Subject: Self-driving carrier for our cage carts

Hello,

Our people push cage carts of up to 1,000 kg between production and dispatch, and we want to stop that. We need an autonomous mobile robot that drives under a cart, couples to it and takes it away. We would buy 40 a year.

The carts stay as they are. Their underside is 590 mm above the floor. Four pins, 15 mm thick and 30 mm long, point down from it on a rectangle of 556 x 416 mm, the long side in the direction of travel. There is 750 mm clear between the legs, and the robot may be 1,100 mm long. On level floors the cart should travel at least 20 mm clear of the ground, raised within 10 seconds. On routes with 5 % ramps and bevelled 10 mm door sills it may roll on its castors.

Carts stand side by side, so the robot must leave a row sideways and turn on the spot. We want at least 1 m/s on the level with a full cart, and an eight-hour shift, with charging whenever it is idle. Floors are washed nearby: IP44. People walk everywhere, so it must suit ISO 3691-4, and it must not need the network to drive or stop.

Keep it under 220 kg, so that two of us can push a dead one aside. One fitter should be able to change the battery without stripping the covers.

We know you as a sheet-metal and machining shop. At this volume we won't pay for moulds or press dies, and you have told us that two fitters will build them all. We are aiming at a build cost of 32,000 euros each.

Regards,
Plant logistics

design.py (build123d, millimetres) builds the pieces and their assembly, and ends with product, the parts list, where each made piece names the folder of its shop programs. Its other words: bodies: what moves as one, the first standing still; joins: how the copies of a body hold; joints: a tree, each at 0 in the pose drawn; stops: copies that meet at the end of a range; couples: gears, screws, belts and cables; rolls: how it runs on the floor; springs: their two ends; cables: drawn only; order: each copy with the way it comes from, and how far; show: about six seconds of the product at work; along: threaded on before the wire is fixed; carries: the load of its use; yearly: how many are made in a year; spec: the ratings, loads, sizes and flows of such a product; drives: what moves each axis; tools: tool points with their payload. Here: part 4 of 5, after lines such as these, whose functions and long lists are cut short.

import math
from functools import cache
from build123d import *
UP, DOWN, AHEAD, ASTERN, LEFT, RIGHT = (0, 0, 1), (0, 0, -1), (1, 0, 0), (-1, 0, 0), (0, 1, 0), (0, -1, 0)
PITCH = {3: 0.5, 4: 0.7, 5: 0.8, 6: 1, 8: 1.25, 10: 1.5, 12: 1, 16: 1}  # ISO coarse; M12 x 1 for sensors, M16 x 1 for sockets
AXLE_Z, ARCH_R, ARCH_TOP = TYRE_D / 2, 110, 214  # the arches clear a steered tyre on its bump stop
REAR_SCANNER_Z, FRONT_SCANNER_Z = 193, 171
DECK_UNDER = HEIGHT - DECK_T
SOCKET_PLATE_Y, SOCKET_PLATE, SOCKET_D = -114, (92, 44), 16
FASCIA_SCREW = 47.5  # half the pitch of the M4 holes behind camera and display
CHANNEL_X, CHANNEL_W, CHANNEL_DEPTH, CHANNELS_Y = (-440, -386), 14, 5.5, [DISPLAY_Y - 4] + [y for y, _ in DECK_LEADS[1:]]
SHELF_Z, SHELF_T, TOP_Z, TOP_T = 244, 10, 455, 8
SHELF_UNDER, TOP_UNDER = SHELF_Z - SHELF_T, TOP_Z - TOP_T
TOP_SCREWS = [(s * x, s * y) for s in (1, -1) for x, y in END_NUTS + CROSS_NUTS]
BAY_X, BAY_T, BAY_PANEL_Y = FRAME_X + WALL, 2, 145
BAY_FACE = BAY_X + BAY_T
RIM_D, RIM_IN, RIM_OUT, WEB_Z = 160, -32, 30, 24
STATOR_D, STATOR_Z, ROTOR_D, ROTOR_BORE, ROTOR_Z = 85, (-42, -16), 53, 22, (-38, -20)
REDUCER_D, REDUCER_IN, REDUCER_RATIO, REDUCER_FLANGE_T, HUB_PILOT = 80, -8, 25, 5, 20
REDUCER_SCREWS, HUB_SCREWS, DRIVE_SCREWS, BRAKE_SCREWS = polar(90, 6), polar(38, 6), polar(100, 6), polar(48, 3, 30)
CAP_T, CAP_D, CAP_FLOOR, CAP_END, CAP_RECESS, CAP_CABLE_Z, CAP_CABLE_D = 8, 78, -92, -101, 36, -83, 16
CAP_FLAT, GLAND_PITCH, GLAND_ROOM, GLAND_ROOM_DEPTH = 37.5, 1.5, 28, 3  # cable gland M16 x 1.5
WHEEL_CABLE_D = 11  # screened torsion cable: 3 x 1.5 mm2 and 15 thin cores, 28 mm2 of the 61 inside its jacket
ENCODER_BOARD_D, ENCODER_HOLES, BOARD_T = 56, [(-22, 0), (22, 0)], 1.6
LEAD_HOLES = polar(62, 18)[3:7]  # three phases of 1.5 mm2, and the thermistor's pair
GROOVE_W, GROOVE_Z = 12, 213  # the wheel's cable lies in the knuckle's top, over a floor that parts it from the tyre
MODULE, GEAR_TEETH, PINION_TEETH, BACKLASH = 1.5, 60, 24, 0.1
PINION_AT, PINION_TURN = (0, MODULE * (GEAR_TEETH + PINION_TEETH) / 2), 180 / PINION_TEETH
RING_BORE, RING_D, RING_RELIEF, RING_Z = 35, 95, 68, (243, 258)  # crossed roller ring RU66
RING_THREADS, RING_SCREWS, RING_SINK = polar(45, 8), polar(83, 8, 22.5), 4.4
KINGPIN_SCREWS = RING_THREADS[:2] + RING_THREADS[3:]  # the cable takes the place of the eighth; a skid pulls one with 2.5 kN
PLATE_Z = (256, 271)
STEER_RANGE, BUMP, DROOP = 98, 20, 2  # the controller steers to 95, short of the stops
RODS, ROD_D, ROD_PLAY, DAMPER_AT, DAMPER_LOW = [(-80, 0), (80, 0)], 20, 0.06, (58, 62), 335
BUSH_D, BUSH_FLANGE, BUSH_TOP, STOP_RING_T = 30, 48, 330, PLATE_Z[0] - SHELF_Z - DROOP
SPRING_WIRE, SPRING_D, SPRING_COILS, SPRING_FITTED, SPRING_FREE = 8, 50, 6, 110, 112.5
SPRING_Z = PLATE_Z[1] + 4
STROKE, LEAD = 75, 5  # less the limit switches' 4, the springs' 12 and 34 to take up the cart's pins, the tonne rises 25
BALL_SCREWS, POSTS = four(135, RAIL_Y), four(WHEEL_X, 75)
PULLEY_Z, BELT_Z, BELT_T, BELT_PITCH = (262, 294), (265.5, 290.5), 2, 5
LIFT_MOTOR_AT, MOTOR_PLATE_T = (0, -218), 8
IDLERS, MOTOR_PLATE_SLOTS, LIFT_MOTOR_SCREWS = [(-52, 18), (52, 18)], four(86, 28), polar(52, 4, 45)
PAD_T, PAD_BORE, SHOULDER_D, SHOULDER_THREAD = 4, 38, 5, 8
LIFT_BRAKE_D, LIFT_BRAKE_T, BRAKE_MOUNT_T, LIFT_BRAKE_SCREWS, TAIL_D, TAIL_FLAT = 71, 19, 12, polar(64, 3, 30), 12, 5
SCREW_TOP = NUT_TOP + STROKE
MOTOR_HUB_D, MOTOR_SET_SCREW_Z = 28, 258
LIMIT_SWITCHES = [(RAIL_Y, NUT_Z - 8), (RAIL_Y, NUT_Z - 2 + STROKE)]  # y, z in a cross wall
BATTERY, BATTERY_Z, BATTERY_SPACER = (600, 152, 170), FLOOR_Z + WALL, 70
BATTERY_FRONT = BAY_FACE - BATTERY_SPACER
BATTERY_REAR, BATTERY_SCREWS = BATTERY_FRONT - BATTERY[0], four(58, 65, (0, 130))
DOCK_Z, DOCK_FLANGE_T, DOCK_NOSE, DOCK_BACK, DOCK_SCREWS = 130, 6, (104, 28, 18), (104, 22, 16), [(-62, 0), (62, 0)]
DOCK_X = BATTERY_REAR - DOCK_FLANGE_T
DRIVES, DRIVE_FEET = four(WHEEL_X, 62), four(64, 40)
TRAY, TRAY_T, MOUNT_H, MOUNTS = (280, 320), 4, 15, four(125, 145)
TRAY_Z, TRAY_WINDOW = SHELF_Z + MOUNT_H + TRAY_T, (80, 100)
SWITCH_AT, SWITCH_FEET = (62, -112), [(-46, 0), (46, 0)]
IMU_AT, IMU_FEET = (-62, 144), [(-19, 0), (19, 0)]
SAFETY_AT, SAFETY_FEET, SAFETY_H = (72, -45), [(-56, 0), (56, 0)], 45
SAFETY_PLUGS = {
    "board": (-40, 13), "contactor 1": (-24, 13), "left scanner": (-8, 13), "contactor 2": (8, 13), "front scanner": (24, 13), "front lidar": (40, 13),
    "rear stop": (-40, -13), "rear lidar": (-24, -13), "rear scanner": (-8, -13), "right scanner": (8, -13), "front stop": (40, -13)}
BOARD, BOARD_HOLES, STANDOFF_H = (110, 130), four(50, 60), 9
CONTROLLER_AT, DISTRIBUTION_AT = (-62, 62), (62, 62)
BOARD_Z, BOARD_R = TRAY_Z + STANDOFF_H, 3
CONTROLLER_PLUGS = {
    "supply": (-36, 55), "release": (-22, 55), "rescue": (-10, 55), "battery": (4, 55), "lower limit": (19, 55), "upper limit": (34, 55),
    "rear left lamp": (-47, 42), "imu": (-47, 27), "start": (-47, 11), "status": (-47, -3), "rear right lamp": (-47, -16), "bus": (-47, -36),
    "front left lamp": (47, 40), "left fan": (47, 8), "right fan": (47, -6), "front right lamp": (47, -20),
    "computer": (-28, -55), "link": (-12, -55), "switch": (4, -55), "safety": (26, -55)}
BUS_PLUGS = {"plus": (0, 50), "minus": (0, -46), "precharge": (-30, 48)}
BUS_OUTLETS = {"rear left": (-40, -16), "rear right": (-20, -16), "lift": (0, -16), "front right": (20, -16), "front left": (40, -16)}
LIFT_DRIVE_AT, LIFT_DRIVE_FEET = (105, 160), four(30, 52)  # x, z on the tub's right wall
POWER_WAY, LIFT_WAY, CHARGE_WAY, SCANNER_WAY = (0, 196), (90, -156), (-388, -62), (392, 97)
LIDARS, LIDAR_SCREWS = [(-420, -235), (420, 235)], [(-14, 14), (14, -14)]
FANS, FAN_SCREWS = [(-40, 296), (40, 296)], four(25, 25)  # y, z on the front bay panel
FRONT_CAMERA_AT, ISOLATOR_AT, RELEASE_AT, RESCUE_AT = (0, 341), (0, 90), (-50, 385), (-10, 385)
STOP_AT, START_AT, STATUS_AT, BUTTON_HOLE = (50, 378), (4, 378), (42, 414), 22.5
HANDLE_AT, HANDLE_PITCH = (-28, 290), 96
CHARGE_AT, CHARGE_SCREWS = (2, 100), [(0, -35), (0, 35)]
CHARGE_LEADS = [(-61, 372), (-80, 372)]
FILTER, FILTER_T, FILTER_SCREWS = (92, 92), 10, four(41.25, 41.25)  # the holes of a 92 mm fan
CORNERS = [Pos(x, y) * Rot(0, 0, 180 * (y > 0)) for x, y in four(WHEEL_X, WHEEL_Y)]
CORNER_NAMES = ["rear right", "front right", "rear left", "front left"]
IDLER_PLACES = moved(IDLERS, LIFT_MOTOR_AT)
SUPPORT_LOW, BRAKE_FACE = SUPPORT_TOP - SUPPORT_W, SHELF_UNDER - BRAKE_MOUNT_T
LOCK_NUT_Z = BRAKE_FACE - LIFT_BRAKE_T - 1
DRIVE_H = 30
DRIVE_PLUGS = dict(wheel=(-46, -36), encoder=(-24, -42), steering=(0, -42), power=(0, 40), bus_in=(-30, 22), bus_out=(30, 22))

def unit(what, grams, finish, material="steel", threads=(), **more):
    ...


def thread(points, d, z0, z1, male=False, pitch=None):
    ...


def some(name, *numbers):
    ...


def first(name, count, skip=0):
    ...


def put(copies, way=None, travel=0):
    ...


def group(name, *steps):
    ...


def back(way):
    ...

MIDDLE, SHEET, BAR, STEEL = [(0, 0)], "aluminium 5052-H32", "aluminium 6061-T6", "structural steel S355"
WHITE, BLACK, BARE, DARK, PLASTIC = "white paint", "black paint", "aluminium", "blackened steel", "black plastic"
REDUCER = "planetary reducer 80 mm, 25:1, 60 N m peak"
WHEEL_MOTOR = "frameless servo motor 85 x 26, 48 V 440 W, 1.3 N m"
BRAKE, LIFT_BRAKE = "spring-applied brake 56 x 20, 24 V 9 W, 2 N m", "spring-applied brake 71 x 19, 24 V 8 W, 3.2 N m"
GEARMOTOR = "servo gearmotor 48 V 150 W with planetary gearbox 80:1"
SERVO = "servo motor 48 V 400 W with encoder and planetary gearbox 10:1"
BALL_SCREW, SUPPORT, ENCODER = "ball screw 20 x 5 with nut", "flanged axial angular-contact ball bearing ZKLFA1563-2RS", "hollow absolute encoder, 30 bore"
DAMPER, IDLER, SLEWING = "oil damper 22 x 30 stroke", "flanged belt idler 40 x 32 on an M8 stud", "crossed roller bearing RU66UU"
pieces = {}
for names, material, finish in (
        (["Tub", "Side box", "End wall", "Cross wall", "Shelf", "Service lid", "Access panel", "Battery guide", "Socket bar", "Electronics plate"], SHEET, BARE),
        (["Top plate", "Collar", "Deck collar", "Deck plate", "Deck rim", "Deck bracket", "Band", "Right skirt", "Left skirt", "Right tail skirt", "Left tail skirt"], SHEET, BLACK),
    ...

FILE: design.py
for size, names in {
        "CLINCH M6": ["Clinch nut"], "CLINCH M5": ["Door clinch nut"], "CLINCH M4": ["Bay clinch nut", "Lid clinch nut", "Scanner clinch nut"], "CLINCH M3": ["Band clinch nut"], "STUD M4x10": ["Cover stud"], "ISO4032 M4": ["Cover nut"], f"STANDOFF M3x{TRAY_T + STANDOFF_H}": ["Standoff"], "MAGNET 6x3": ["Encoder magnet"],
        "BEARING 6801": ["Rotor bearing inner ring", "Rotor bearing outer ring"], "ISO4026 M4x5": ["Pinion set screw"], "ISO4026 M4x6": ["Pulley set screw"],
        "ISO4762 M3x14": ["Steering encoder screw"], "ISO4762 M3x25": ["Brake screw", "Lift brake screw"], "ISO4762 M4x8": ["Sensor hub screw", "Electronics screw"], "ISO4762 M4x10": ["Power gear screw", "Corner drive screw"],
        "ISO4762 M4x12": ["Retainer screw"], "ISO4762 M4x20": ["Steering bearing screw"], "ISO4762 M4x40": ["Kingpin screw"], "ISO4762 M5x16": ["Bushing screw"],
        "ISO4762 M5x20": ["Gearmotor screw"], "ISO4762 M6x30": ["Support screw"], "ISO4762 M5x35": ["Wheel drive screw"], "ISO4762 M6x16": ["Motor plate screw"], "ISO4762 M10x40": ["Lift frame screw"],
        "ISO10642 M3x8": ["Hatch screw"], "ISO10642 M3x10": ["Wheel cover screw"], "ISO10642 M4x12": ["Reducer screw", "Guard screw", "Stop cam screw"], "ISO10642 M4x16": ["Hub plate screw"], "ISO10642 M5x16": ["Hub screw", "Lift motor screw"],
        "ISO7380 M8x25": ["Guide rod screw", "Deck screw"], "ISO7380 M8x20": ["Stop washer screw"], "ISO7380 M4x16": ["Cable clamp screw"],
        "ISO7380 M3x6": ["Socket plate screw", "Strip screw", "Deck rim screw"], "ISO7380 M3x8": ["Encoder board screw", "Board screw"],
        "ISO7380 M3x14": ["Lidar screw"], "ISO7380 M4x8": ["Camera screw", "Access screw"], "ISO7380 M4x10": ["Fan screw", "Filter screw", "Scanner screw", "Lid screw", "Cover screw"], "ISO7380 M5x8": ["Bay screw", "Door screw"], "ISO7380 M5x10": ["Mount screw", "Bay fitting screw", "Battery socket screw"],
        "ISO7380 M6x20": ["Top plate screw", "Damper screw"], "ISO7380 M8x16": ["Battery screw"], "TAPPING 2.9x9.5": ["Lamp board screw"], "TAPPING 2.9x13": ["Lamp screw"]}.items():
    pieces |= {name: {"bought": size} for name in names}
for name, finish in (("Cover stud", WHITE), ("Cover screw", DARK), ("Deck screw", DARK), ("Deck rim screw", DARK), ("Scanner screw", DARK), ("Filter screw", DARK)):
    pieces[name]["finish"] = finish
pieces |= {
    "Wheel stator": unit(WHEEL_MOTOR, 400, "copper"), "Wheel rotor": unit(WHEEL_MOTOR, 200, "steel"),
    "Wheel brake": unit(BRAKE, 260, DARK), "Brake disc": unit(BRAKE, 30, "steel"), "Lift brake": unit(LIFT_BRAKE, 350, DARK), "Lift brake hub": unit(LIFT_BRAKE, 75, "steel"),
    "Wheel bearing inner ring": unit("ball bearing 61820-2RS", 145, "steel"), "Wheel bearing outer ring": unit("ball bearing 61820-2RS", 165, "steel"),
    "Reducer case": unit(REDUCER, 720, "steel"), "Reducer output": unit(REDUCER, 220, "steel", threads=thread(HUB_SCREWS, 5, WEB_Z, WEB_Z - 11)), "Reducer sun gear": unit(REDUCER, 20, "steel"),
    "Tyre": unit("polyurethane tyre 200 x 60 - 160, for bonding", 1150, "black rubber", "rubber"),
    "Wave washer": unit("wave spring washer 20.6 x 17 x 0.25 for a bearing of 21, 21 N at 0.8", 0.2, DARK, "spring steel", flexible=True),
    "V-ring seal": unit("V-ring seal VA-110, NBR", 20, "black rubber", "rubber"),
    **{f"{way} way trim": unit("edge trim for cable ways, cut to length", grams, "black rubber", "rubber") for way, grams in (("Power", 12), ("Lift", 5), ("Charge", 5), ("Scanner", 2))},
    "Cable clamp": unit("stand-off cable clamp for 11 mm, M4", 14, PLASTIC, "plastic", thread(MIDDLE, 4, TOP_UNDER, TOP_UNDER - 12)),
    "Wheel gland": unit("EMC cable gland M16 x 1.5 for cables of 7 to 11.5 mm, IP68", 30, "nickel", "brass", thread(MIDDLE, CAP_CABLE_D, 0, -5, True, GLAND_PITCH)),
    "Kingpin grommet": unit("split rubber grommet for a 22 hole", 4, "black rubber", "rubber"),
    "Blanking plug": unit("rubber blanking plug for a 40 hole", 6, "black rubber", "rubber"), "Rail grommet": unit("split rubber grommet for a 16 hole", 2, "black rubber", "rubber"),
    "Cable grommet": unit("split rubber grommet for a 20 hole", 4, "black rubber", "rubber"), "Lead sleeve": unit("silicone grommet sleeve for a 5 hole", 1, "black rubber", "silicone"),
    "Steering bearing inner ring": unit(SLEWING, 260, "steel", threads=thread(RING_THREADS, 4, *RING_Z)), "Steering bearing outer ring": unit(SLEWING, 360, "steel"),
    "Steering gearmotor": unit(GEARMOTOR, 1700, BLACK), "Steering gearmotor shaft": unit(GEARMOTOR, 50, "steel"),
    "Steering encoder": unit(ENCODER, 35, BLACK, "aluminium"), "Steering encoder ring": unit(ENCODER, 25, "steel"),
    "Damper": unit(DAMPER, 190, DARK, threads=thread(MIDDLE, 6, TOP_UNDER, TOP_UNDER - 14)), "Damper rod": unit(DAMPER, 55, "chrome", threads=thread(MIDDLE, 6, PLATE_Z[1], PLATE_Z[1] - 12, True)),
    "Screw support": unit(SUPPORT, 230, "steel"), "Screw support inner rings": unit(SUPPORT, 80, "steel"),
    "Ball screw": unit(BALL_SCREW, 470, "steel", threads=thread(MIDDLE, TAIL_D, LOCK_NUT_Z + 2, LOCK_NUT_Z - 10, True) + thread(MIDDLE, 8, SCREW_TOP, SCREW_TOP - 20)), "Ball nut": unit(BALL_SCREW, 370, "steel"),
    "Ball nut screw": unit("shoulder screw 5 x 14, M4, class 12.9", 5, DARK, threads=thread(MIDDLE, 4, -10 - PAD_T, -10 - PAD_T - SHOULDER_THREAD, True)),
    "Lock nut": unit("bearing lock nut M12 x 1", 14, DARK, threads=thread(MIDDLE, TAIL_D, LOCK_NUT_Z, LOCK_NUT_Z - 8)),
    "Screw pulley": unit("timing pulley HTD 5M-25, 44 teeth, two flanges, keyed 15 bore", 305, BARE, "aluminium"),
    "Motor pulley": unit("timing pulley HTD 5M-25, 30 teeth, keyed 14 bore", 140, BARE, "aluminium",
                         [{"male": False, "d": 4, "pitch": PITCH[4], "from": [0, -MOTOR_HUB_D / 2, MOTOR_SET_SCREW_Z], "to": [0, -7, MOTOR_SET_SCREW_Z]}]),
    "Lift belt": unit("timing belt HTD 1720-5M-25", 180, "black rubber", "rubber"),
    "Lift motor": unit(SERVO, 2250, BLACK, threads=thread(LIFT_MOTOR_SCREWS, 5, SHELF_Z, SHELF_Z - 12)), "Lift motor shaft": unit(SERVO, 75, "steel"),
    "Idler stud": unit(IDLER, 45, "steel", threads=thread(MIDDLE, 8, SHELF_Z + MOTOR_PLATE_T, SHELF_Z + 0.5, True)), "Idler": unit(IDLER, 150, "steel"),
    "Linear bushing": unit("centre-flanged linear plain bushing 25 x 40 x 112, PTFE-lined, 10 MPa", 270, BARE, "aluminium"),
    # The limit switches stand 2 from the ball nut's steel flange, and answer 2 before each stop; a cart lies 6 over its sensors.
    "Limit switch": unit("inductive proximity switch M12 x 1, 4 mm range, 24 V", 20, "brass", threads=thread(MIDDLE, 12, 0, -34, True)),
    "Limit switch nut": unit("lock nut M12 x 1", 4, "brass", "brass", thread(MIDDLE, 12, 0, 4)),
    "Cart sensor": unit("photoelectric proximity switch M12 x 1, 30 mm range, 24 V", 20, "grey plastic", threads=thread(MIDDLE, 12, 0, -34, True)),
    "Sensor hub": unit("sensor and USB hub 24 V", 110, "yellow plastic", "plastic"),
    "Depth camera": unit("stereo depth camera 124 x 29 x 26, USB 5 V 3 W", 110, "grey paint", "aluminium", thread([(-FASCIA_SCREW, 0), (FASCIA_SCREW, 0)], 4, 0, 8)),
    "Display": unit("status display 140 x 40, USB 5 V 1 W", 130, "#1c1a28 plastic", "plastic", thread([(-FASCIA_SCREW, 0), (FASCIA_SCREW, 0)], 4, 0, 8)),
    "Service socket": unit("panel socket M16", 12, PLASTIC, "plastic", thread(MIDDLE, SOCKET_D, 0, -22, True)), "Socket nut": unit("panel nut M16 x 1", 5, "brass", "brass", thread(MIDDLE, SOCKET_D, 0, 4)),
    "Battery": unit("sealed LiFePO4 battery pack 51.2 V 40 Ah with protection board and thermistor", 22000, "#27447a paint",
                    threads=[{"male": False, "d": 8, "pitch": PITCH[8], "from": [BATTERY_FRONT, y, z], "to": [BATTERY_FRONT - 15, y, z]} for y, z in BATTERY_SCREWS]),
    "Battery spacer": unit("hexagon spacer M8 x 70, male and female", 75, "zinc steel", threads=thread(MIDDLE, 8, 0, -12, True) + thread(MIDDLE, 8, BATTERY_SPACER, BATTERY_SPACER - 18)),
    "Battery socket": unit("floating drawer socket, 2 x 100 A, 2 x 25 A and signals", 190, PLASTIC, "plastic", thread(DOCK_SCREWS, 5, 0, DOCK_FLANGE_T)),
    "Safety controller": unit("safety controller 24 V 5 W, two channels, with delayed outputs and field-set selection for six scanners", 290, "yellow plastic", "plastic"),
    "Brake release switch": unit("key switch 22 mm, 24 V 3 A", 60, PLASTIC, "plastic", thread(MIDDLE, 22, 0, -14, True, 1)),
    "Rescue socket": unit("panel socket M16, 24 V 3 A", 12, PLASTIC, "plastic", thread(MIDDLE, SOCKET_D, 0, -22, True)),
    "Contactor": unit("DC contactor 100 A with mirror contact, coil 24 V 4 W", 190, PLASTIC, "plastic"), "Main fuse": unit("fuse 80 A 58 V in its holder", 110, PLASTIC, "plastic"),
    "Fuse block": unit("blade fuse block 58 V, two ways, 10 A and 3 A", 45, PLASTIC, "plastic"),
    "Converter": unit("DC-DC converter 48 V to 24 V 300 W", 650, BARE, "aluminium"), "Lift drive": unit("servo drive 48 V 15 A, 30 A peak, with STO and brake output", 330, "dark grey paint", "aluminium"),
    "Corner drive": unit("two-axis servo drive 48 V 2 x 15 A, 30 A peak, with 30 A hybrid motor socket, STO, safe speed outputs, brake output and brake release input", 560, "dark grey paint", "aluminium"),
    "Rubber mount": unit("rubber-metal mount 16 x 15, M5", 10, "black rubber", "rubber", thread(MIDDLE, 5, 0, -8, True) + thread(MIDDLE, 5, MOUNT_H, MOUNT_H - 8)),
    "Computer": unit("GPU computer 24 V 60 W", 1100, "dark grey paint", "aluminium"), "Ethernet switch": unit("Ethernet switch with power outputs, 24 V 24 W", 190, "#27447a paint", "aluminium"),
    "Inertial unit": unit("inertial measuring unit, CAN, 24 V", 35, "orange paint", "aluminium"),
    "Lidar": unit("2D lidar 54 x 42 with two field outputs and field-set inputs, 24 V 4 W", 130, PLASTIC, "plastic", thread(LIDAR_SCREWS, 3, 0, 8)),
    "Low scanner": unit("2D safety laser scanner, 180 degrees, with two field outputs and field-set inputs, IP65, 24 V 4 W", 140, PLASTIC, "plastic"),
    "Radio": unit("panel radio module M12 x 1 with hinged Wi-Fi antenna, USB 5 V 2 W", 25, PLASTIC, "plastic", thread(MIDDLE, 12, 0, -12, True)),
    "Stop button": unit("emergency stop button 22 mm, two NC contacts", 60, "#c0281e plastic", "plastic", thread(MIDDLE, 22, 0, -14, True, 1)),
    "Start button": unit("lit push button switch 22 mm, 24 V", 30, "#40d080 plastic", "plastic", thread(MIDDLE, 22, 0, -14, True, 1)),
    "Isolator": unit("battery isolator switch 100 A", 140, "#c0281e plastic", "plastic", thread(MIDDLE, 22, 0, -14, True, 1)),
    "Button nut": unit("panel nut M22 x 1", 3, PLASTIC, "plastic", thread(MIDDLE, 22, 0, 4, pitch=1)),
    "Status lamp": unit("LED indicator lamp 12 mm, 24 V", 10, "white plastic", "plastic", thread(MIDDLE, 12, 0, -12, True)),
    "Lead gland": unit("cable bushing M12 x 1", 2, PLASTIC, "plastic", thread(MIDDLE, 12, 0, -8, True)), "Gland nut": unit("panel nut M12 x 1", 1, PLASTIC, "plastic", thread(MIDDLE, 12, 0, 4)),
    "Handle": unit("bow handle, 96 centres", 70, BARE, "aluminium", thread([(0, -HANDLE_PITCH / 2), (0, HANDLE_PITCH / 2)], 5, 0, 12)),
    "Charging contacts": unit("charging contact block 60 V 20 A", 380, "nickel", "brass", thread(CHARGE_SCREWS, 5, 0, 12)),
    "Fan": unit("fan 60 x 25 with filter, 24 V 2 W", 65, PLASTIC, "plastic", thread(FAN_SCREWS, 4, 0, 25)),  # its screws form their own thread in the plain holes
    "Exit filter": unit("exit filter 92 x 92 with mat, IP54", 35, PLASTIC, "plastic", thread(FILTER_SCREWS, 4, 0, FILTER_T)),
}

bodies, joints, couples, stops, springs, drives, joins, modules = {"frame": ["Tub-1"]}, [], [], [], [], [], [], []
for k, (name, corner) in enumerate(zip(CORNER_NAMES, CORNERS)):
    own = lambda *names, n=1: [copy for piece in names for copy in first(piece, n, k * n)]
    one = lambda piece: own(piece)[0]
    spot = lambda x, y, z: list((corner * Pos(x, y, z)).position)
    out = RIGHT if k < 2 else LEFT
    inward = back(out)
    rotor_inner, rotor_outer, hub_inner, hub_outer, bushes, rods = (own(piece, n=2) for piece in (
        "Rotor bearing inner ring", "Rotor bearing outer ring", "Wheel bearing inner ring", "Wheel bearing outer ring", "Guide bush", "Guide rod"))
    rings, sleeves = own("Stop ring", n=4), own("Lead sleeve", n=len(LEAD_HOLES))
    set_screw_way = list(Vector(inward).rotate(Axis.Z, PINION_TURN))
    carrier, knuckle, wheel, rotor, pinion = (f"{name} {link}" for link in ("carrier", "knuckle", "wheel", "rotor", "pinion"))
    bodies[carrier] = own("Module plate", "Steering bearing outer ring", "Steering gearmotor", "Steering encoder", "Damper rod", "Gear guard", "Pinion bush") + bushes + own("Steering bearing screw", n=8) + own("Gearmotor screw", n=4) + own("Steering encoder screw", "Guard screw", n=2)
    bodies[knuckle] = (own("Knuckle", "Steering gear", "Stop cam", "Steering bearing inner ring", "Steering encoder ring", "Motor housing", "Wheel stator", "End shield", "Wave washer", "Wheel brake", "Bearing spacer", "Reducer case", "V-ring seal", "End cap", "Encoder board", "Wheel gland", "Kingpin grommet")
                       + rotor_outer + hub_inner + sleeves + own("Kingpin screw", n=len(KINGPIN_SCREWS)) + own("Stop cam screw", n=4) + own("Brake screw", n=3) + own("Reducer screw", "Wheel drive screw", n=6) + own("Encoder board screw", n=2))
    bodies[wheel] = own("Rim", "Tyre", "Hub plate", "Reducer output", "Bearing retainer", "Wheel cover") + hub_outer + own("Hub screw", "Hub plate screw", n=6) + own("Retainer screw", "Wheel cover screw", n=4)
    bodies[rotor] = own("Rotor shaft", "Wheel rotor", "Reducer sun gear", "Brake disc", "Encoder magnet") + rotor_inner
    bodies[pinion] = own("Steering pinion", "Steering gearmotor shaft", "Pinion set screw")
    joints += [
        {"name": f"{name} suspension", "type": "slide", "on": "frame", "moves": carrier, "at": spot(*RODS[0], BUSH_TOP), "axis": UP, "range": [-DROOP, BUMP]},
        {"name": f"{name} steering", "type": "hinge", "on": carrier, "moves": knuckle, "at": spot(0, 0, sum(RING_Z) / 2), "axis": UP, "range": [-STEER_RANGE, STEER_RANGE]},
        {"name": wheel, "type": "hinge", "on": knuckle, "moves": wheel, "at": spot(0, 0, AXLE_Z), "axis": LEFT},
        {"name": rotor, "type": "hinge", "on": knuckle, "moves": rotor, "at": spot(0, -sum(ROTOR_Z) / 2, AXLE_Z), "axis": LEFT},
        {"name": pinion, "type": "hinge", "on": carrier, "moves": pinion, "at": spot(*PINION_AT, PLATE_Z[1]), "axis": UP}]
    couples += [{"follows": rotor, "drive": wheel, "ratio": REDUCER_RATIO, "between": own("Reducer sun gear", "Reducer output"), "unit": True},
                {"follows": pinion, "drive": f"{name} steering", "ratio": -GEAR_TEETH / PINION_TEETH, "between": own("Steering pinion", "Steering gear")}]
    stops += [{"joint": f"{name} suspension", "at": BUMP, "between": [bushes[0], rings[2]]}, {"joint": f"{name} suspension", "at": -DROOP, "between": [bushes[0], rings[0]]}]
    stops += [{"joint": f"{name} steering", "at": end * STEER_RANGE, "between": own("Stop cam", "Module plate")} for end in (-1, 1)]
    springs += [{"copy": copy, "from": [carrier, spot(*p, SPRING_Z)], "to": ["frame", spot(*p, SPRING_Z + SPRING_FITTED)]} for copy, p in zip(own("Suspension spring", n=2), RODS)]
    # 1.3 N m x 25 x 0.87 at the wheel, and 50 N m from its brake: the four stop robot and tonne from full speed in 0.46 m.
    # Sideways, where the track is narrow, the drives are held to their rated torque and to 0.3 m/s.
    # 0.48 N m x 200 x 0.7 is 67 N m at the knuckle, of which the gearbox bears 50.
    drives += [{"joint": wheel, "by": own("Wheel stator", "Wheel rotor"), "rated": 28, "peak": 55, "speed": 720, "brake": True},
               {"joint": f"{name} steering", "by": own("Steering gearmotor", "Steering gearmotor shaft"), "rated": 50, "peak": 100, "speed": 90}]
    joins += [[one(a), one(b), how] for a, b, how in (
        ("Wheel stator", "Motor housing", "glue"), ("Wheel rotor", "Rotor shaft", "glue"), ("Encoder magnet", "Rotor shaft", "glue"), ("Tyre", "Rim", "glue"),
        ("V-ring seal", "Motor housing", "press"), ("Pinion bush", "Module plate", "press"), ("Steering encoder ring", "Steering gear", "glue"), ("Kingpin grommet", "Steering gear", "press"))]
    joins += [[copy, one(seat), "press"] for copies, seat in ((rotor_inner, "Rotor shaft"), (rotor_outer[:1], "Motor housing"), (hub_outer, "Rim"), (sleeves, "End shield"), (bushes, "Module plate")) for copy in copies]
    joins += [[ring, rod, "press"] for ring, rod in zip(rings, rods * 2)]
    modules += [
        group(f"{name} rotor set", put(own("Rotor shaft")), put(own("Wheel rotor"), inward, 60), put([rotor_inner[1], rotor_outer[1]], inward, 30), put(own("Encoder magnet"), inward, 10)),
        group(f"{name} shield set", put(own("End shield")), put(own("Wave washer"), out, 15)),
        group(f"{name} rim set", put(own("Rim")), put(own("Tyre"), out, 70), put([hub_inner[0], hub_outer[0]], inward, 20), put(own("Bearing spacer"), out, 55), put([hub_inner[1], hub_outer[1]], out, 30)),
        group(f"{name} wheel drive", put(own("Motor housing")), put([rotor_inner[0], rotor_outer[0]], inward, 45), put(own("Wheel stator"), inward, 45), put(f"@{name} rotor set", inward, 60),
              put(f"@{name} shield set", inward, 40), put(sleeves, inward, 15), put(own("Wheel brake", "Brake disc"), inward, 40), put(own("Brake screw", n=3), inward, 30),
              put(f"@{name} rim set", out, 70), put(own("Reducer case", "Reducer output", "Reducer sun gear"), out, 45), put(own("Reducer screw", n=6), out, 20),
              put(own("Hub plate"), out, 15), put(own("Hub screw", "Hub plate screw", n=6), out, 20),
              put(own("Bearing retainer"), inward, 60), put(own("Retainer screw", n=4), inward, 20), put(own("V-ring seal"), inward, 55), put(own("Wheel cover"), out, 15), put(own("Wheel cover screw", n=4), out, 15)),
        group(f"{name} cap set", put(own("End cap")), put(own("Encoder board"), out, 35), put(own("Encoder board screw", n=2), out, 35), put(own("Wheel gland"), UP, 15)),
        group(f"{name} bearing set", put(own("Steering bearing inner ring", "Steering bearing outer ring")), put(own("Stop cam"), UP, 15), put(own("Stop cam screw", n=4), UP, 20)),
        group(f"{name} module", put(own("Module plate")), put(bushes + own("Pinion bush"), UP, 30), put(f"@{name} bearing set", DOWN, 25), put(own("Steering bearing screw", n=8), DOWN, 30),
              put(own("Steering gearmotor", "Steering gearmotor shaft"), UP, 50), put(own("Gearmotor screw", n=4), UP, 25), put(own("Steering pinion"), DOWN, 40), put(own("Pinion set screw"), set_screw_way, 15),
              put(own("Steering gear"), DOWN, 70), put(own("Gear guard"), DOWN, 45), put(own("Guard screw", n=2), DOWN, 20), put(own("Knuckle"), DOWN, 15), put(own("Kingpin screw", n=len(KINGPIN_SCREWS)), DOWN, 60), put(own("Steering encoder", "Steering encoder ring"), UP, 20),
              put(own("Steering encoder screw", n=2), UP, 20), put(own("Kingpin grommet"), UP, 15), put(own("Damper", "Damper rod"), UP, 20), put(f"@{name} wheel drive", out, 150), put(f"@{name} cap set", inward, 30), put(own("Wheel drive screw", n=6), inward, 40)),
        put(own("Well seal"), UP, 20), put(rings[:2], UP, 20), put(f"@{name} module", out, 220), put(rods, UP, 220), put(first("Guide rod screw", 2, 8 + 2 * k), DOWN, 30),  # with the wheel steered aside
        put(rings[2:], UP, 110), put(own("Suspension spring", n=2), UP, 180), put(own("Spring seat", n=2), UP, 100)]

LIFT_FRAME = first("Rail", 2) + first("Cross tube", 2) + ["Middle tube-1"] + first("Lift boss", 4) + first("Post boss", 4) + first("Deck boss", 4)
bodies["deck"] = (["Deck plate-1", "Deck rim-1", "Deck bracket-1", "Deck collar-1", "Deck rim screw-1", "Hatch gasket-1", "Hatch plate-1", "Sensor hub-1", "Depth camera-1", "Display-1", "Socket plate-1", "Radio-1", "Gland nut-4"] + LIFT_FRAME + first("Ball nut screw", 16)
                  + [c for piece in ("Ball nut", "Nut pad", "Lift tube", "Guide post", "Lift buffer", "Buffer washer", "Deck fitting", "Deck screw", "Cart sensor", "Rail grommet", "Camera screw", "Socket plate screw") for c in first(piece, 4)]
                  + first("Lift frame screw", 8) + first("Hatch screw", 8) + [c for piece in ("Sensor hub screw", "Service socket", "Socket nut") for c in first(piece, 2)])
joints.append({"name": "lift", "type": "slide", "on": "frame", "moves": "deck", "at": [*POSTS[0], TOP_Z], "axis": UP, "range": [0, STROKE]})
stops += [{"joint": "lift", "at": 0, "between": ["Lift buffer-1", "Linear bushing-1"]}, {"joint": "lift", "at": STROKE, "between": ["Ball nut-1", "Stop washer-1"]}]
# 1.27 N m x 14.7 x 0.79 on a 5 mm lead is 18.5 kN; the drive's current limit sets the force. It closes the four brakes at rest, and when the belt's pull fails.
drives.append({"joint": "lift", "by": ["Lift motor-1", "Lift motor shaft-1"], "rated": 12000, "peak": 18000, "speed": 16, "brake": True})
lift_screws = []
for n, (x, y) in enumerate(BALL_SCREWS, 1):
    name = f"lift screw {n}"
    bodies[name] = [f"{piece}-{n}" for piece in ("Ball screw", "Screw support inner rings", "Lift brake hub", "Lock nut", "Screw pulley", "Stop washer", "Stop washer screw")]
    joints.append({"name": name, "type": "hinge", "on": "frame", "moves": name, "at": [x, y, SHELF_Z], "axis": UP})
    couples.append({"follows": name, "drive": "lift", "ratio": -360 / LEAD, "between": [f"Ball screw-{n}", f"Ball nut-{n}"], "unit": True})
    lift_screws += [group(f"{name} set", put([f"Ball screw-{n}", f"Ball nut-{n}"]), put(f"Stop washer-{n}", UP, 15), put(f"Stop washer screw-{n}", UP, 25), put(f"Nut pad-{n}", UP, 130), put(f"Lift tube-{n}", UP, 120), put(first("Ball nut screw", 4, 4 * n - 4), DOWN, 25)), put(f"@{name} set", UP, 260),
                    put([f"Lift brake-{n}", f"Lift brake hub-{n}"], DOWN, 39), put(first("Lift brake screw", 3, 3 * n - 3), DOWN, 28)]
bodies["lift motor"] = ["Lift motor shaft-1", "Motor pulley-1", "Pulley set screw-1"]
joints.append({"name": "lift motor", "type": "hinge", "on": "frame", "moves": "lift motor", "at": [*LIFT_MOTOR_AT, SHELF_Z], "axis": UP})
couples.append({"follows": "lift motor", "drive": "lift screw 1", "between": ["Motor pulley-1", "Screw pulley-1"], "belt": "Lift belt-1"})
for n, (x, y) in enumerate(IDLER_PLACES, 1):
    bodies[f"idler {n}"] = [f"Idler-{n}"]
    joints.append({"name": f"idler {n}", "type": "hinge", "on": "frame", "moves": f"idler {n}", "at": [x, y, sum(PULLEY_Z) / 2], "axis": UP})
    couples.append({"follows": f"idler {n}", "drive": f"lift screw {n}", "between": [f"Idler-{n}", f"Screw pulley-{n}"], "belt": "Lift belt-1", "crossed": True})

# Welds are TIG, stitched on the long seams. Screws in metal, and the cart sensors, are set with medium threadlocker.
joins += [[a, b, "weld"] for a, others in (
    ("Tub-1", first("Side box", 2) + first("End wall", 2) + first("Battery guide", 2) + ["Socket bar-1"]), ("Shelf-1", ["Tub-1"] + first("Side box", 2) + first("End wall", 2) + first("Cross wall", 2)), ("Top plate-1", ["Collar-1"]), ("Deck plate-1", ["Deck rim-1", "Deck bracket-1", "Deck collar-1"]),
    ("Rail-1", LIFT_FRAME[2:5] + some("Lift boss", 1, 2) + some("Deck boss", 1, 2)), ("Rail-2", LIFT_FRAME[2:5] + some("Lift boss", 3, 4) + some("Deck boss", 3, 4)),
    ("Cross tube-1", some("Post boss", 1, 3)), ("Cross tube-2", some("Post boss", 2, 4))) for b in others]
joins += [[f"Clinch nut-{n + 1}", f"{'Cross' if n % 6 > 2 else 'End'} wall-{n // 6 + 1}", "press"] for n in range(len(TOP_SCREWS))]
joins += [[copy, "Electronics plate-1", "press"] for copy in first("Standoff", 8)] + [[f"Bay clinch nut-{n + 1}", f"{('Rear', 'Front')[n // 2]} bay panel-1", "press"] for n in range(4)]
joins += [[f"Band clinch nut-{n + 1}", f"Band-{n // 2 + 1}", "press"] for n in range(4)]
joins += [[copy, "Service lid-1", "press"] for copy in first("Lid clinch nut", 16)] + [[copy, "Front bay panel-1", "press"] for copy in first("Door clinch nut", 4)]
joins += [[f"Scanner clinch nut-{n + 1}", ("Rear bay panel-1", "Battery door-1")[n // 2], "press"] for n in range(4)]
# Seals are self-adhesive
joins += [[copy, seat, "glue"] for copies, seat in (
    (first("Well seal", 4), "Shelf-1"), (first("Tube wiper", 4) + first("Access gasket", 2), "Service lid-1"), (["Lid gasket-1"], "Top plate-1"), (["Hatch gasket-1"], "Deck plate-1"), (["Cover seal-1"], "Right panel-1"), (["Cover seal-2"], "Left panel-1"),
    (first("Box seal", 2), "Side box-1"), (first("Box seal", 2, 2), "Side box-2"), (first("Corner seal", 2), "End wall-1"), (first("Corner seal", 2, 2), "End wall-2")) for copy in copies]
# Rubber pieces that grip by their stretch
TRIMS = [f"{way} way trim-1" for way in ("Power", "Lift", "Charge", "Scanner")]
joins += [[trim, "Shelf-1", "press"] for trim in TRIMS] + [[f"Lift buffer-{n}", f"Guide post-{n}", "press"] for n in range(1, 5)] + [["Cable grommet-1", "Service lid-1", "press"]]
joins += [[f"{piece}-{n + 1}", f"{seat}-{n // 2 + 1}", "press"] for piece, seat in (("Blanking plug", "Side box"), ("Rail grommet", "Rail")) for n in range(4)]

covers = []
for k, (hand, out) in enumerate((("Right", RIGHT), ("Left", LEFT))):
    panel, skirt, tail, strip, band = f"{hand} panel-1", f"{hand} skirt-1", f"{hand} tail skirt-1", f"Upper strip-{k + 1}", f"Band-{k + 1}"
    pins, nuts, lamp_screws, cover_screws = first("Cover stud", 11, 11 * k), first("Cover nut", 11, 11 * k), first("Lamp screw", 4, 4 * k), first("Cover screw", 9, 9 * k)
    ends = (ASTERN, AHEAD) if k == 0 else (AHEAD, ASTERN)
    joins += [[pin, strip if n in (3, 4) else panel, "press"] for n, pin in enumerate(pins)] + [[lens, band, "glue"] for lens in first("Corner lens", 2, 2 * k)]
    off_studs = lambda way, drop: [[0, 10 * way[1], 0], [0, 0, -drop]]
    lamps = []
    for n, end in ((2 * k + 1, ends[1]), (2 * k + 2, ends[0])):
        way = (end[0], out[1], 0)
        lamps += [group(f"lamp {n}", put(f"Lamp housing-{n}"), put(f"Lamp board-{n}", back(way), 20), put(first("Lamp board screw", 2, 2 * n - 2), back(way), 20)), put(f"@lamp {n}", back(way), 40), put(f"Corner lens-{n}", way, 20)]
    covers += [
        group(f"{hand} strip set", put(strip), put(pins[3:5], out, 15)),
        group(f"{hand} panel set", put(panel), put(pins[:3] + pins[5:9], out, 15), put(pins[9:], ASTERN, 15)),
        *[step for step in lamps if "group" in step],
        group(f"{hand} cover", put(band), put(f"Band clinch nut-{2 * k + 1}", ends[1], 10), put(f"Band clinch nut-{2 * k + 2}", ends[0], 10),
              {"put": [f"@{hand} strip set"], "path": off_studs(out, 130)}, {"put": [f"@{hand} panel set"], "path": off_studs(out, 80)},
              {"put": [skirt], "path": off_studs(back(out), 200)}, put(tail, AHEAD, 60), put(nuts[:9], back(out), 15), put(nuts[9:], AHEAD, 15), put(f"Cover seal-{k + 1}", back(out), 140), *[step for step in lamps if "put" in step],
              put(lamp_screws[:2], out, 20), put([lamp_screws[2], f"Strip screw-{2 * k + 1}"], ends[0], 20), put([lamp_screws[3], f"Strip screw-{2 * k + 2}"], ends[1], 20)),
        put(f"@{hand} cover", out, 320), put(cover_screws[:3] + cover_screws[5:7], out, 20), put([cover_screws[3], cover_screws[7]], ends[0], 20), put([cover_screws[4], cover_screws[8]], ends[1], 20),
        put(f"Low scanner-{k + 3}", out, 20), put(first("Scanner screw", 2, 2 * k + 4), out, 20)]

order = [
    put("Tub-1"), put(first("Battery guide", 2) + ["Socket bar-1"], UP, 200), put("Side box-1", RIGHT, 40), put("Side box-2", LEFT, 40), put("Shelf-1", UP, 40), put(first("Cross wall", 2), UP, 40), put("End wall-1", AHEAD, 60), put("End wall-2", ASTERN, 60),
    put(first("Clinch nut", 12), DOWN, 15), put(TRIMS, UP, 20), put("Battery socket-1", AHEAD, 700), put(first("Battery socket screw", 2), ASTERN, 20), put(first("Limit switch", 2), AHEAD, 45), put(first("Limit switch nut", 2), AHEAD, 30),
    put(first("Contactor", 2) + ["Main fuse-1", "Fuse block-1", "Converter-1"], LEFT, 180), put("Lift drive-1", RIGHT, 180), put(first("Power gear screw", 12), LEFT, 180), put(first("Power gear screw", 4, 12), RIGHT, 180),
    *modules,
    *[put([f"Screw support-{n}", f"Screw support inner rings-{n}"], UP, 30) for n in range(1, 5)],
    *[{"put": first("Brake mount", 2, skip), "path": [[0, 0, -15], [0, side * 130, 0]]} for skip, side in ((0, -1), (2, 1))], put(first("Support screw", 16), UP, 35), put(first("Pulley spacer", 4), UP, 20),
    group("lift motor set", put("Motor plate-1"), put(["Lift motor-1", "Lift motor shaft-1"], DOWN, 50), put(first("Lift motor screw", 4), UP, 20), put("Motor pulley-1", UP, 40), put("Pulley set screw-1", RIGHT, 15)),
    put("@lift motor set", UP, 200), put(first("Motor plate screw", 4), UP, 25), {"put": ["Lift belt-1"], "path": [[0, 0, 50], [0, -560, 0]]},
    *[{"put": [f"Screw pulley-{n}"], "path": [[-math.copysign(6, x), -math.copysign(16, y), 0], [0, 0, 50]]} for n, (x, y) in enumerate(BALL_SCREWS, 1)],  # sideways into the slack belt
    *[put([f"Idler stud-{n}", f"Idler-{n}"], UP, 50) for n in (1, 2)], *lift_screws, put(first("Lock nut", 4), DOWN, 20), put(first("Blanking plug", 4), DOWN, 15),
    put(first("Corner drive", 4), UP, 220), put(first("Corner drive screw", 16), UP, 20), put(first("Rubber mount", 4), UP, 20),
    group("electronics", put("Electronics plate-1"), put(first("Standoff", 8), DOWN, 20), put(["Computer-1", "Ethernet switch-1", "Inertial unit-1", "Safety controller-1", "Controller board-1", "Distribution board-1"], UP, 30),
          put(first("Electronics screw", 10) + first("Board screw", 8), UP, 20)),
    put("@electronics", UP, 260), put(first("Mount screw", 4), UP, 20),
    group("rear bay", put("Rear bay panel-1"), put(first("Bay clinch nut", 2) + first("Scanner clinch nut", 2), AHEAD, 10), put("Exit filter-1", AHEAD, 20), put(first("Filter screw", 4), ASTERN, 20),
          put(["Stop button-1", "Start button-1", "Status lamp-1", "Handle-1", "Charging contacts-1", "Low scanner-1"] + first("Lead gland", 2), ASTERN, 60), put(first("Scanner screw", 2), ASTERN, 20),
          put(first("Button nut", 2) + first("Gland nut", 3) + first("Bay fitting screw", 4), AHEAD, 60)),
    group("front bay", put("Front bay panel-1"), put(first("Bay clinch nut", 2, 2) + first("Door clinch nut", 4), ASTERN, 10), put(first("Fan", 2), ASTERN, 30), put(first("Fan screw", 4), AHEAD, 20),
          put(["Stop button-2", "Brake release switch-1", "Rescue socket-1", "Depth camera-2"], AHEAD, 70), put(first("Button nut", 2, 2) + ["Socket nut-3"] + first("Camera screw", 2, 4), ASTERN, 70)),
    put("@rear bay", ASTERN, 70), put("@front bay", AHEAD, 70), put(first("Bay screw", 6), ASTERN, 20), put(first("Bay screw", 6, 6), AHEAD, 20),
    group("top", put("Top plate-1"), put("Collar-1", UP, 20), put(first("Linear bushing", 4), DOWN, 70), put(first("Bushing screw", 16), DOWN, 20), put(first("Lidar", 2), UP, 20), put(first("Lidar screw", 4), DOWN, 20),
          put(first("Cable clamp", 4), DOWN, 20), put(first("Cable clamp screw", 4), UP, 20)),
    group("lid", put("Service lid-1"), put(first("Lid clinch nut", 16), DOWN, 10), put(first("Tube wiper", 4) + first("Access gasket", 2) + ["Cable grommet-1"], UP, 15)),
    put("@top", UP, 130), put(first("Top plate screw", 12) + first("Damper screw", 4) + first("Guide rod screw", 8), UP, 30), put("Lid gasket-1", UP, 90), put("@lid", UP, 90), put(first("Lid screw", 16), UP, 30),
    put(first("Lift buffer", 4), UP, 20), put(first("Guide post", 4), UP, 220), put(first("Buffer washer", 4), UP, 20), put(first("Access panel", 2), UP, 60), put(first("Access screw", 16), UP, 60),
    group("lift frame", put("Rail-1"), put(LIFT_FRAME[2:5], LEFT, 20), put("Rail-2", LEFT, 20), put(LIFT_FRAME[5:], UP, 90), put("Sensor hub-1", DOWN, 20), put(first("Sensor hub screw", 2), DOWN, 20),
          *[{"put": first("Rail grommet", 2, skip), "path": [[0, side * 20, 0], [0, 0, -60]]} for skip, side in ((0, 1), (2, -1))]),
    put("@lift frame", UP, 90), put(first("Lift frame screw", 8), UP, 100),
    put(first("Box seal", 2), RIGHT, 20), put(first("Box seal", 2, 2), LEFT, 20), put(first("Corner seal", 2), AHEAD, 20), put(first("Corner seal", 2, 2), ASTERN, 20),
    *covers,
    group("sockets", put("Socket plate-1"), put(first("Service socket", 2), ASTERN, 30), put(first("Socket nut", 2), AHEAD, 30)),
    group("deck", put("Deck plate-1"), put(["Deck rim-1", "Deck bracket-1", "Deck collar-1"], DOWN, 90), put("Deck rim screw-1", ASTERN, 15), put(["Depth camera-1", "Display-1", "Radio-1", "@sockets"], ASTERN, 40), put(first("Camera screw", 4), AHEAD, 20), put("Gland nut-4", AHEAD, 25),
          put(first("Socket plate screw", 4), ASTERN, 15), put(first("Cart sensor", 4), UP, 50)),
    put("@deck", UP, 100), put(first("Deck fitting", 4), UP, 45), put(first("Deck screw", 4), UP, 70), put("Hatch gasket-1", UP, 20), put("Hatch plate-1", UP, 20), put(first("Hatch screw", 8), UP, 15),
    group("door", put("Battery door-1"), put(first("Scanner clinch nut", 2, 2), ASTERN, 10), put(["Isolator-1", "Handle-2", "Low scanner-2"], AHEAD, 70), put(first("Scanner screw", 2, 2), AHEAD, 20),
          put(["Button nut-5"] + first("Bay fitting screw", 2, 4), ASTERN, 70)),
    group("drawer", put("Battery-1"), put(first("Battery spacer", 4), AHEAD, 20), put("@door", AHEAD, 70), put(first("Battery screw", 4), AHEAD, 25)),
    put("@drawer", AHEAD, 740), put(first("Door screw", 4), AHEAD, 20)]

# Rails
#   48 V, always on:  battery (51.2 V, 40 Ah) - isolator - drawer socket - main fuse 80 A, in 16 mm2 cores; the fuse block guards the thin leads to converter (10 A) and precharge (3 A)
#   48 V drive bus:   contactor 1 - contactor 2 (precharged round it through 47 ohms) - distribution board; 43 A rated
#   24 V, 12.5 A:     converter - controller board, which fuses each branch: computer 4 A, safety 7.5 A, brake release 2 A,
#                     switch and drives' logic 1.5 A each, lamps, fans and sensors 0.5 A each. All at once draw 8.8 A
#                     The safety branch draws 4.1 A, in 1 mm2 cores: controller 5 W, low scanners 16 W, coils 8 W, wheel brakes 36 W, lift brakes 32 W, and STO
#   5 V:              from each corner drive to its encoders, and over USB to cameras, display and radio
#   charging, 20 A:   contacts in the rear bay - two red leads - drawer socket - the battery's charge port, dead until its protection board finds a charger
# Loads
#   wheel motor (9 A, 25 A peak, 1.5 mm2), its thermistor, brake and encoder board: corner drive, axis 1, by one hybrid cable up the hollow kingpin; fuse 30 A.
#     The cable is the wheel's own flying lead: its phases are crimped to the winding's ends in the cap, and its keyed 30 A plug is fitted once it is threaded
#   steering gearmotor (3 A, 8 A peak) and steering encoder: corner drive, axis 2, a cable each
#   lift motor (8 A, 20 A peak) and its encoder: lift drive, by one hybrid cable; fuse 20 A. The four screws' brakes (1.3 A in all): its brake output
#   the drives' chain, from the controller board: brakes' supply and 0 V in 1 mm2, logic supply and release in 0.34 mm2, CAN, STO and safe speed in six cores of 0.14 mm2
#   start button, status lamp, corner lamps, fans, limit switches, inertial unit, battery's CAN: their own plugs on the controller board
#   lidars and the deck's hub: Ethernet with power, from the switch; cart sensors, deck camera, display, radio and sockets: the hub; front camera: computer
#   low scanners: one lead each from the safety controller, with their 24 V, field outputs and field-set inputs
#   The radio brings jobs and calls elevators; driving and stopping need no link
# Stopping
#   Both stop buttons, and the field outputs of both lidars and the four low scanners, go in two channels each to the safety controller, and not through the computer.
#   Emergency stop, by a button: it has the drives brake at once, and 0.7 s later, or 1.7 s with the deck up, drops STO, both contactors and the brakes' 24 V. It latches until
#     the start button is pressed, and then only if both contactors' mirror contacts have closed.
#   Protective stop, by a field: it has the drives brake at once, and 0.7 s later, or 1.7 s with the deck up, drops STO and the brakes' 24 V. The contactors stay in, nothing latches,
#     and the robot goes on by itself 2 s after the field is clear.
#   It picks the field set of all six from the drives' safe speed outputs (SLOW_A, SLOW_B), the lower limit switch (LOWER) and the controller's request (DOCK):
#     travel, deck down:    0.8 m ahead and astern, for a stop of 0.46 m and 0.1 s of response; 0.15 m aside, for 0.3 m/s
#     docking, to 0.3 m/s:  0.15 m ahead and astern and only as wide as the robot, so that the cart's legs pass; any faster, and the travel set is back
#     carrying, deck up:    1.35 m ahead and astern, for a stop of 1.0 m with a drawn cart down a ramp; 0.15 m aside;
#                           all from the cart's outline, with its four legs and castors blanked
#     in a row, deck up:    on the controller's request and to 0.3 m/s, 0.15 m all round the same outline, so that the cart can leave
#                           sideways between its neighbours; any faster, and the carrying set is back
#   The key switch in the front bay opens the wheels' brakes for pushing, from the 24 V rail or from a battery on the rescue socket, and keeps the drives off.
# Plugs, lugs and the ties that bundle the cables are not drawn
def cable(d, *way, finish="black rubber", place=Location()):
    """A cable through corners that are rounded to 3.2 d. The name of a body stands before the corners that it carries."""
    body, corners = "frame", []
    for entry in way:
        if isinstance(entry, str):
            body = entry
        else:
            corners.append((body, (place * Pos(*entry)).position))
    ways = [(b[1] - a[1]).normalized() for a, b in zip(corners, corners[1:])]
    points = [(*corners[0], ways[0])]
    for (body, corner), before, after in zip(corners[1:], ways, ways[1:]):
        reach = 3.2 * d * math.tan(math.radians(before.get_angle(after)) / 2)
        points += [(body, corner - before * reach, before), (body, corner + after * reach, after)]
    points.append((*corners[-1], ways[-1]))
    return {"d": d, "finish": finish, "through": [[body, [round(v, 2) for v in spot], [round(v, 4) for v in heading]] for body, spot, heading in points]}


def drop(plug, z, *plan):
    """Corners in plan at one height, then down into an upright plug."""
    return [*[(*p, z) for p in plan], (*plug[:2], z), plug]


def rise(plug, z, *plan):
    return drop(plug, z, *plan[::-1])[::-1]


RED, BLUE = "#c0281e rubber", "#27447a rubber"
on_board = lambda centre, plugs: {name: (centre[0] + x, centre[1] + y, BOARD_Z + BOARD_T) for name, (x, y) in plugs.items()}
CONTROL, BUS = on_board(CONTROLLER_AT, CONTROLLER_PLUGS), on_board(DISTRIBUTION_AT, BUS_PLUGS | BUS_OUTLETS)
SAFETY = {name: (SAFETY_AT[0] + x, SAFETY_AT[1] + y, TRAY_Z + SAFETY_H + 6) for name, (x, y) in SAFETY_PLUGS.items()}
DRIVE_TOP, OVER_BATTERY, BRAKE_LEAD_Z = SHELF_Z + DRIVE_H + 6, 224, BRAKE_FACE - 10
from_dock = lambda y, lane, x: [(DOCK_X - DOCK_BACK[2], y, DOCK_Z), (-305, y, DOCK_Z), (-305, lane, OVER_BATTERY), (x, lane, OVER_BATTERY)]  # and forward, beside the battery
DRIVE = {name: {plug: (x + u * math.copysign(1, -y), y + v * math.copysign(1, -y), DRIVE_TOP) for plug, (u, v) in DRIVE_PLUGS.items()} for name, (x, y) in zip(CORNER_NAMES, DRIVES)}
CHANNEL_Z, GROOVE_LINE = DECK_UNDER + CHANNEL_DEPTH - 2.3, GROOVE_Z + WHEEL_CABLE_D / 2 + 0.1
PORTS = [(SWITCH_AT[0] + x, SWITCH_AT[1], TRAY_Z + 32) for x in (-27, -9, 9, 27)]
LIFT_SUPPLY, LIFT_BUS = [(LIFT_DRIVE_AT[0] + x, LIFT_WAY[1], LIFT_DRIVE_AT[1] + 52) for x in (-14, 0)]

cables = [
    # battery - isolator - fuse - contactors - bus, and the return
    *[cable(8, (BATTERY_FRONT + 23, side * 42, ISOLATOR_AT[1]), (BATTERY_FRONT + 23, side * 11, ISOLATOR_AT[1]), finish=RED) for side in (-1, 1)],
    cable(8, *from_dock(-8, 78, 20), (20, 215, OVER_BATTERY), (60, 215, 188), (60, 152, 188), finish=RED),
    cable(8, (120, 152, 190), (120, 212, 190), (135, 212, 135), (135, 182, 135), finish=RED),
    cable(8, (115, 182, 135), (115, 215, 135), (30, 215, 135), (30, 182, 135), finish=RED),
    cable(8, (10, 182, 135), (10, 210, 135), *drop(BUS["plus"], 350, (10, 210)), finish=RED),
    cable(8, *from_dock(28, 98, -10), (-10, 192, OVER_BATTERY), *drop(BUS["minus"], 410, (-10, 192))),
    cable(3, (110, 178, 135), (100, 178, 135), (77, 178, 126), (77, 152, 126), finish=RED),
    cable(3, (67, 152, 126), (67, 198, 126), (42, 198, 126), *drop(BUS["precharge"], 325, (42, 198)), finish=RED),
    # converter, coils with their mirror contacts, and the battery's CAN
    cable(6, (114, 152, 184), (114, 173, 184), (77, 173, 150), (77, 152, 150), finish=RED),
    cable(4, (67, 152, 150), (67, 187, 150), (-48, 187, 186), (-48, 164, 186), finish=RED),
    cable(4, *from_dock(44, 110, -28), (-28, 202, OVER_BATTERY), (-58, 202, 186), (-58, 164, 186)),
    cable(6, (-137, 164, 186), (-137, 190, 186), (-68, 190, 186), *drop(CONTROL["supply"], 335, (-68, 190))),
    cable(4, (125, 165, 114), (125, 165, 98), (-19, 178, 98), *drop(SAFETY["contactor 1"], 407, (-19, 178), (-19, 140), (45, 0))),
    cable(4, (20, 165, 156), (20, 165, 172), (-40, 178, 172), *drop(SAFETY["contactor 2"], 400, (-40, 178), (-40, 140), (84, 90))),
    cable(4, *from_dock(10, 88, 5), (5, 180, OVER_BATTERY), *drop(CONTROL["battery"], 340, (5, 180)), finish=BLUE),
    # the drives' supply, their chain of CAN and STO, and the lift motor
    *[cable(7, *rise(BUS[name], z), *drop(DRIVE[name]["power"], z), finish=RED) for name, z in zip(CORNER_NAMES, (385, 375, 370, 362))],
    cable(7, *rise(BUS["lift"], 352, (72, 10), (72, -78), (80, -118)), *drop(LIFT_SUPPLY, 352), finish=RED),
    *[cable(7, *rise(start, z), *drop(end, z), finish=BLUE) for start, end, z in (
        (CONTROL["bus"], DRIVE["rear left"]["bus_in"], 325), (DRIVE["rear left"]["bus_out"], DRIVE["rear right"]["bus_in"], 315), (DRIVE["rear right"]["bus_out"], DRIVE["front right"]["bus_in"], 338),
        (DRIVE["front right"]["bus_out"], DRIVE["front left"]["bus_in"], 315), (DRIVE["front left"]["bus_out"], LIFT_BUS, 328))],
    cable(8, (83, -172, 135), (83, LIFT_MOTOR_AT[1], 135), (30, LIFT_MOTOR_AT[1], 135)),
    *[cable(3, (start, -172, 185), (start, -182, 185), (end, -182, 185), (end, -182, BRAKE_FACE - LIFT_BRAKE_T)) for start, end in ((128, 148), (120, -125))],
    cable(3, (98, -163, 206), (98, -163, 425), (66, 205, 425), (66, 205, BRAKE_LEAD_Z), (99.6, 205, BRAKE_LEAD_Z)),
    cable(3, (104.4, 226, BRAKE_LEAD_Z), (-104.4, 226, BRAKE_LEAD_Z)),
    *[cable(3, (206, y, z), (217, y, z), (217, y - 25, z), (217, side, level), *drop(CONTROL[name], level, (150, side), (100, side + 30), (CONTROL[name][0], side + 30)))
      for name, (y, z), side, level in zip(("lower limit", "upper limit"), LIMIT_SWITCHES, (120, 112), (372, 384))],
    # the bays
    cable(4, (-385, *STOP_AT), *drop(SAFETY["rear stop"], STOP_AT[1], (-200, STOP_AT[0]), (-130, -58))),
    cable(4, (385, -STOP_AT[0], STOP_AT[1]), (345, -STOP_AT[0], STOP_AT[1]), *drop(SAFETY["front stop"], 387, (290, -45), (200, -58))),
    *[cable(4, (x, -y, z), (362, -y, z), *drop(CONTROL[name], level, (320, lane), (190, lane), (120, side))) for name, x, (y, z), level, lane, side in (
        ("release", 385, RELEASE_AT, 395, 38, 108), ("rescue", 405, RESCUE_AT, 383, 10, 100))],
    cable(4, (-391, *START_AT), (-350, *START_AT), *drop(CONTROL["start"], 352, (-300, START_AT[0]), (-200, START_AT[0]))),
    cable(3, (-405, *STATUS_AT), (-270, *STATUS_AT), *drop(CONTROL["status"], 396, (-220, STATUS_AT[0]))),
    *[cable(3, (400, 5 * y, 296), (380, 5 * y, 296), (350, y, 296), (160, y, 296), *drop(CONTROL[name], 310, (130, y - 4), (x, y - 4), (x, CONTROL[name][1]))) for name, y, x in (("left fan", 8, 12), ("right fan", -8, 6))],
    cable(4, (BAY_FACE, *FRONT_CAMERA_AT), (160, *FRONT_CAMERA_AT), (125, -77, 312), (-7, -77, 312)),
    *[cable(9, (DOCK_X - DOCK_BACK[2], port, DOCK_Z), (-300, port, DOCK_Z), (-335, y, DOCK_Z), (CHARGE_WAY[0], y, DOCK_Z), (CHARGE_WAY[0], y, z), (-459, y, z), (-459, y, 215), (-436, y, 175), (-436, y, low), (-436, CHARGE_AT[0] - 33, low), finish=RED)
      for (y, z), port, low in zip(CHARGE_LEADS, (-26, -44), (122, 80))],
    # computer, switch and lidars
    *[cable(d, *rise(CONTROL[name], 300), (CONTROL[name][0], -30, 300)) for name, d in (("computer", 5), ("link", 4))],
    cable(4, *rise(CONTROL["switch"], 300, (6, -20)), (6, -100, 280), (22, -100, 280)),
    cable(4, *rise(CONTROL["imu"], 312), *drop((*IMU_AT, TRAY_Z + 22), 312, (-125, 115), (-115, IMU_AT[1])), finish=BLUE),
    cable(7, *rise(CONTROL["safety"], 357), *drop(SAFETY["board"], 357)),
    cable(5, *rise(PORTS[0], 312), (-7, SWITCH_AT[1], 312), finish=BLUE),
    *[cable(d, *[(s * (LIDARS[1][0] + aside), s * LIDARS[1][1], TOP_Z)] + [(s * x, s * y, z) for x, y in ((LIDARS[1][0] + aside, LIDARS[1][1]), (413, 205), (413, lane), (240, lane))],
            *drop(port, level, (s * 205, s * lane), *plan), finish=finish)
      for d, aside, z, level, lane, finish, s, port, plan in (
          (5, 3, 422, 399, 125, BLUE, -1, PORTS[1], []), (5, 3, 422, 399, 125, BLUE, 1, PORTS[3], [(130, 125), (130, -80)]),
          (4, -3, 430, 390, 118, "black rubber", -1, SAFETY["rear lidar"], []), (4, -3, 430, 390, 118, "black rubber", 1, SAFETY["front lidar"], [(140, 118), (140, -32)]))],
    # the low scanners; the front one's lead has a plug and a slack loop beside the battery, for the drawer
    cable(5, (-BAY_FACE, 0, REAR_SCANNER_Z), (CHARGE_WAY[0], 0, REAR_SCANNER_Z), (CHARGE_WAY[0], -44, REAR_SCANNER_Z), *drop(SAFETY["rear scanner"], 364, (CHARGE_WAY[0], -44), (-200, -70), (30, -70))),
    cable(5, (BAY_FACE + BAY_T, 0, FRONT_SCANNER_Z), *[(x, y, FRONT_SCANNER_Z) for x, y in ((SCANNER_WAY[0], 0), SCANNER_WAY, (300, SCANNER_WAY[1]))], (300, SCANNER_WAY[1], 206), (*SCANNER_WAY, 206),
          *drop(SAFETY["front scanner"], 356, SCANNER_WAY, (365, 120), (215, 120), (170, 60), (112, 0))),
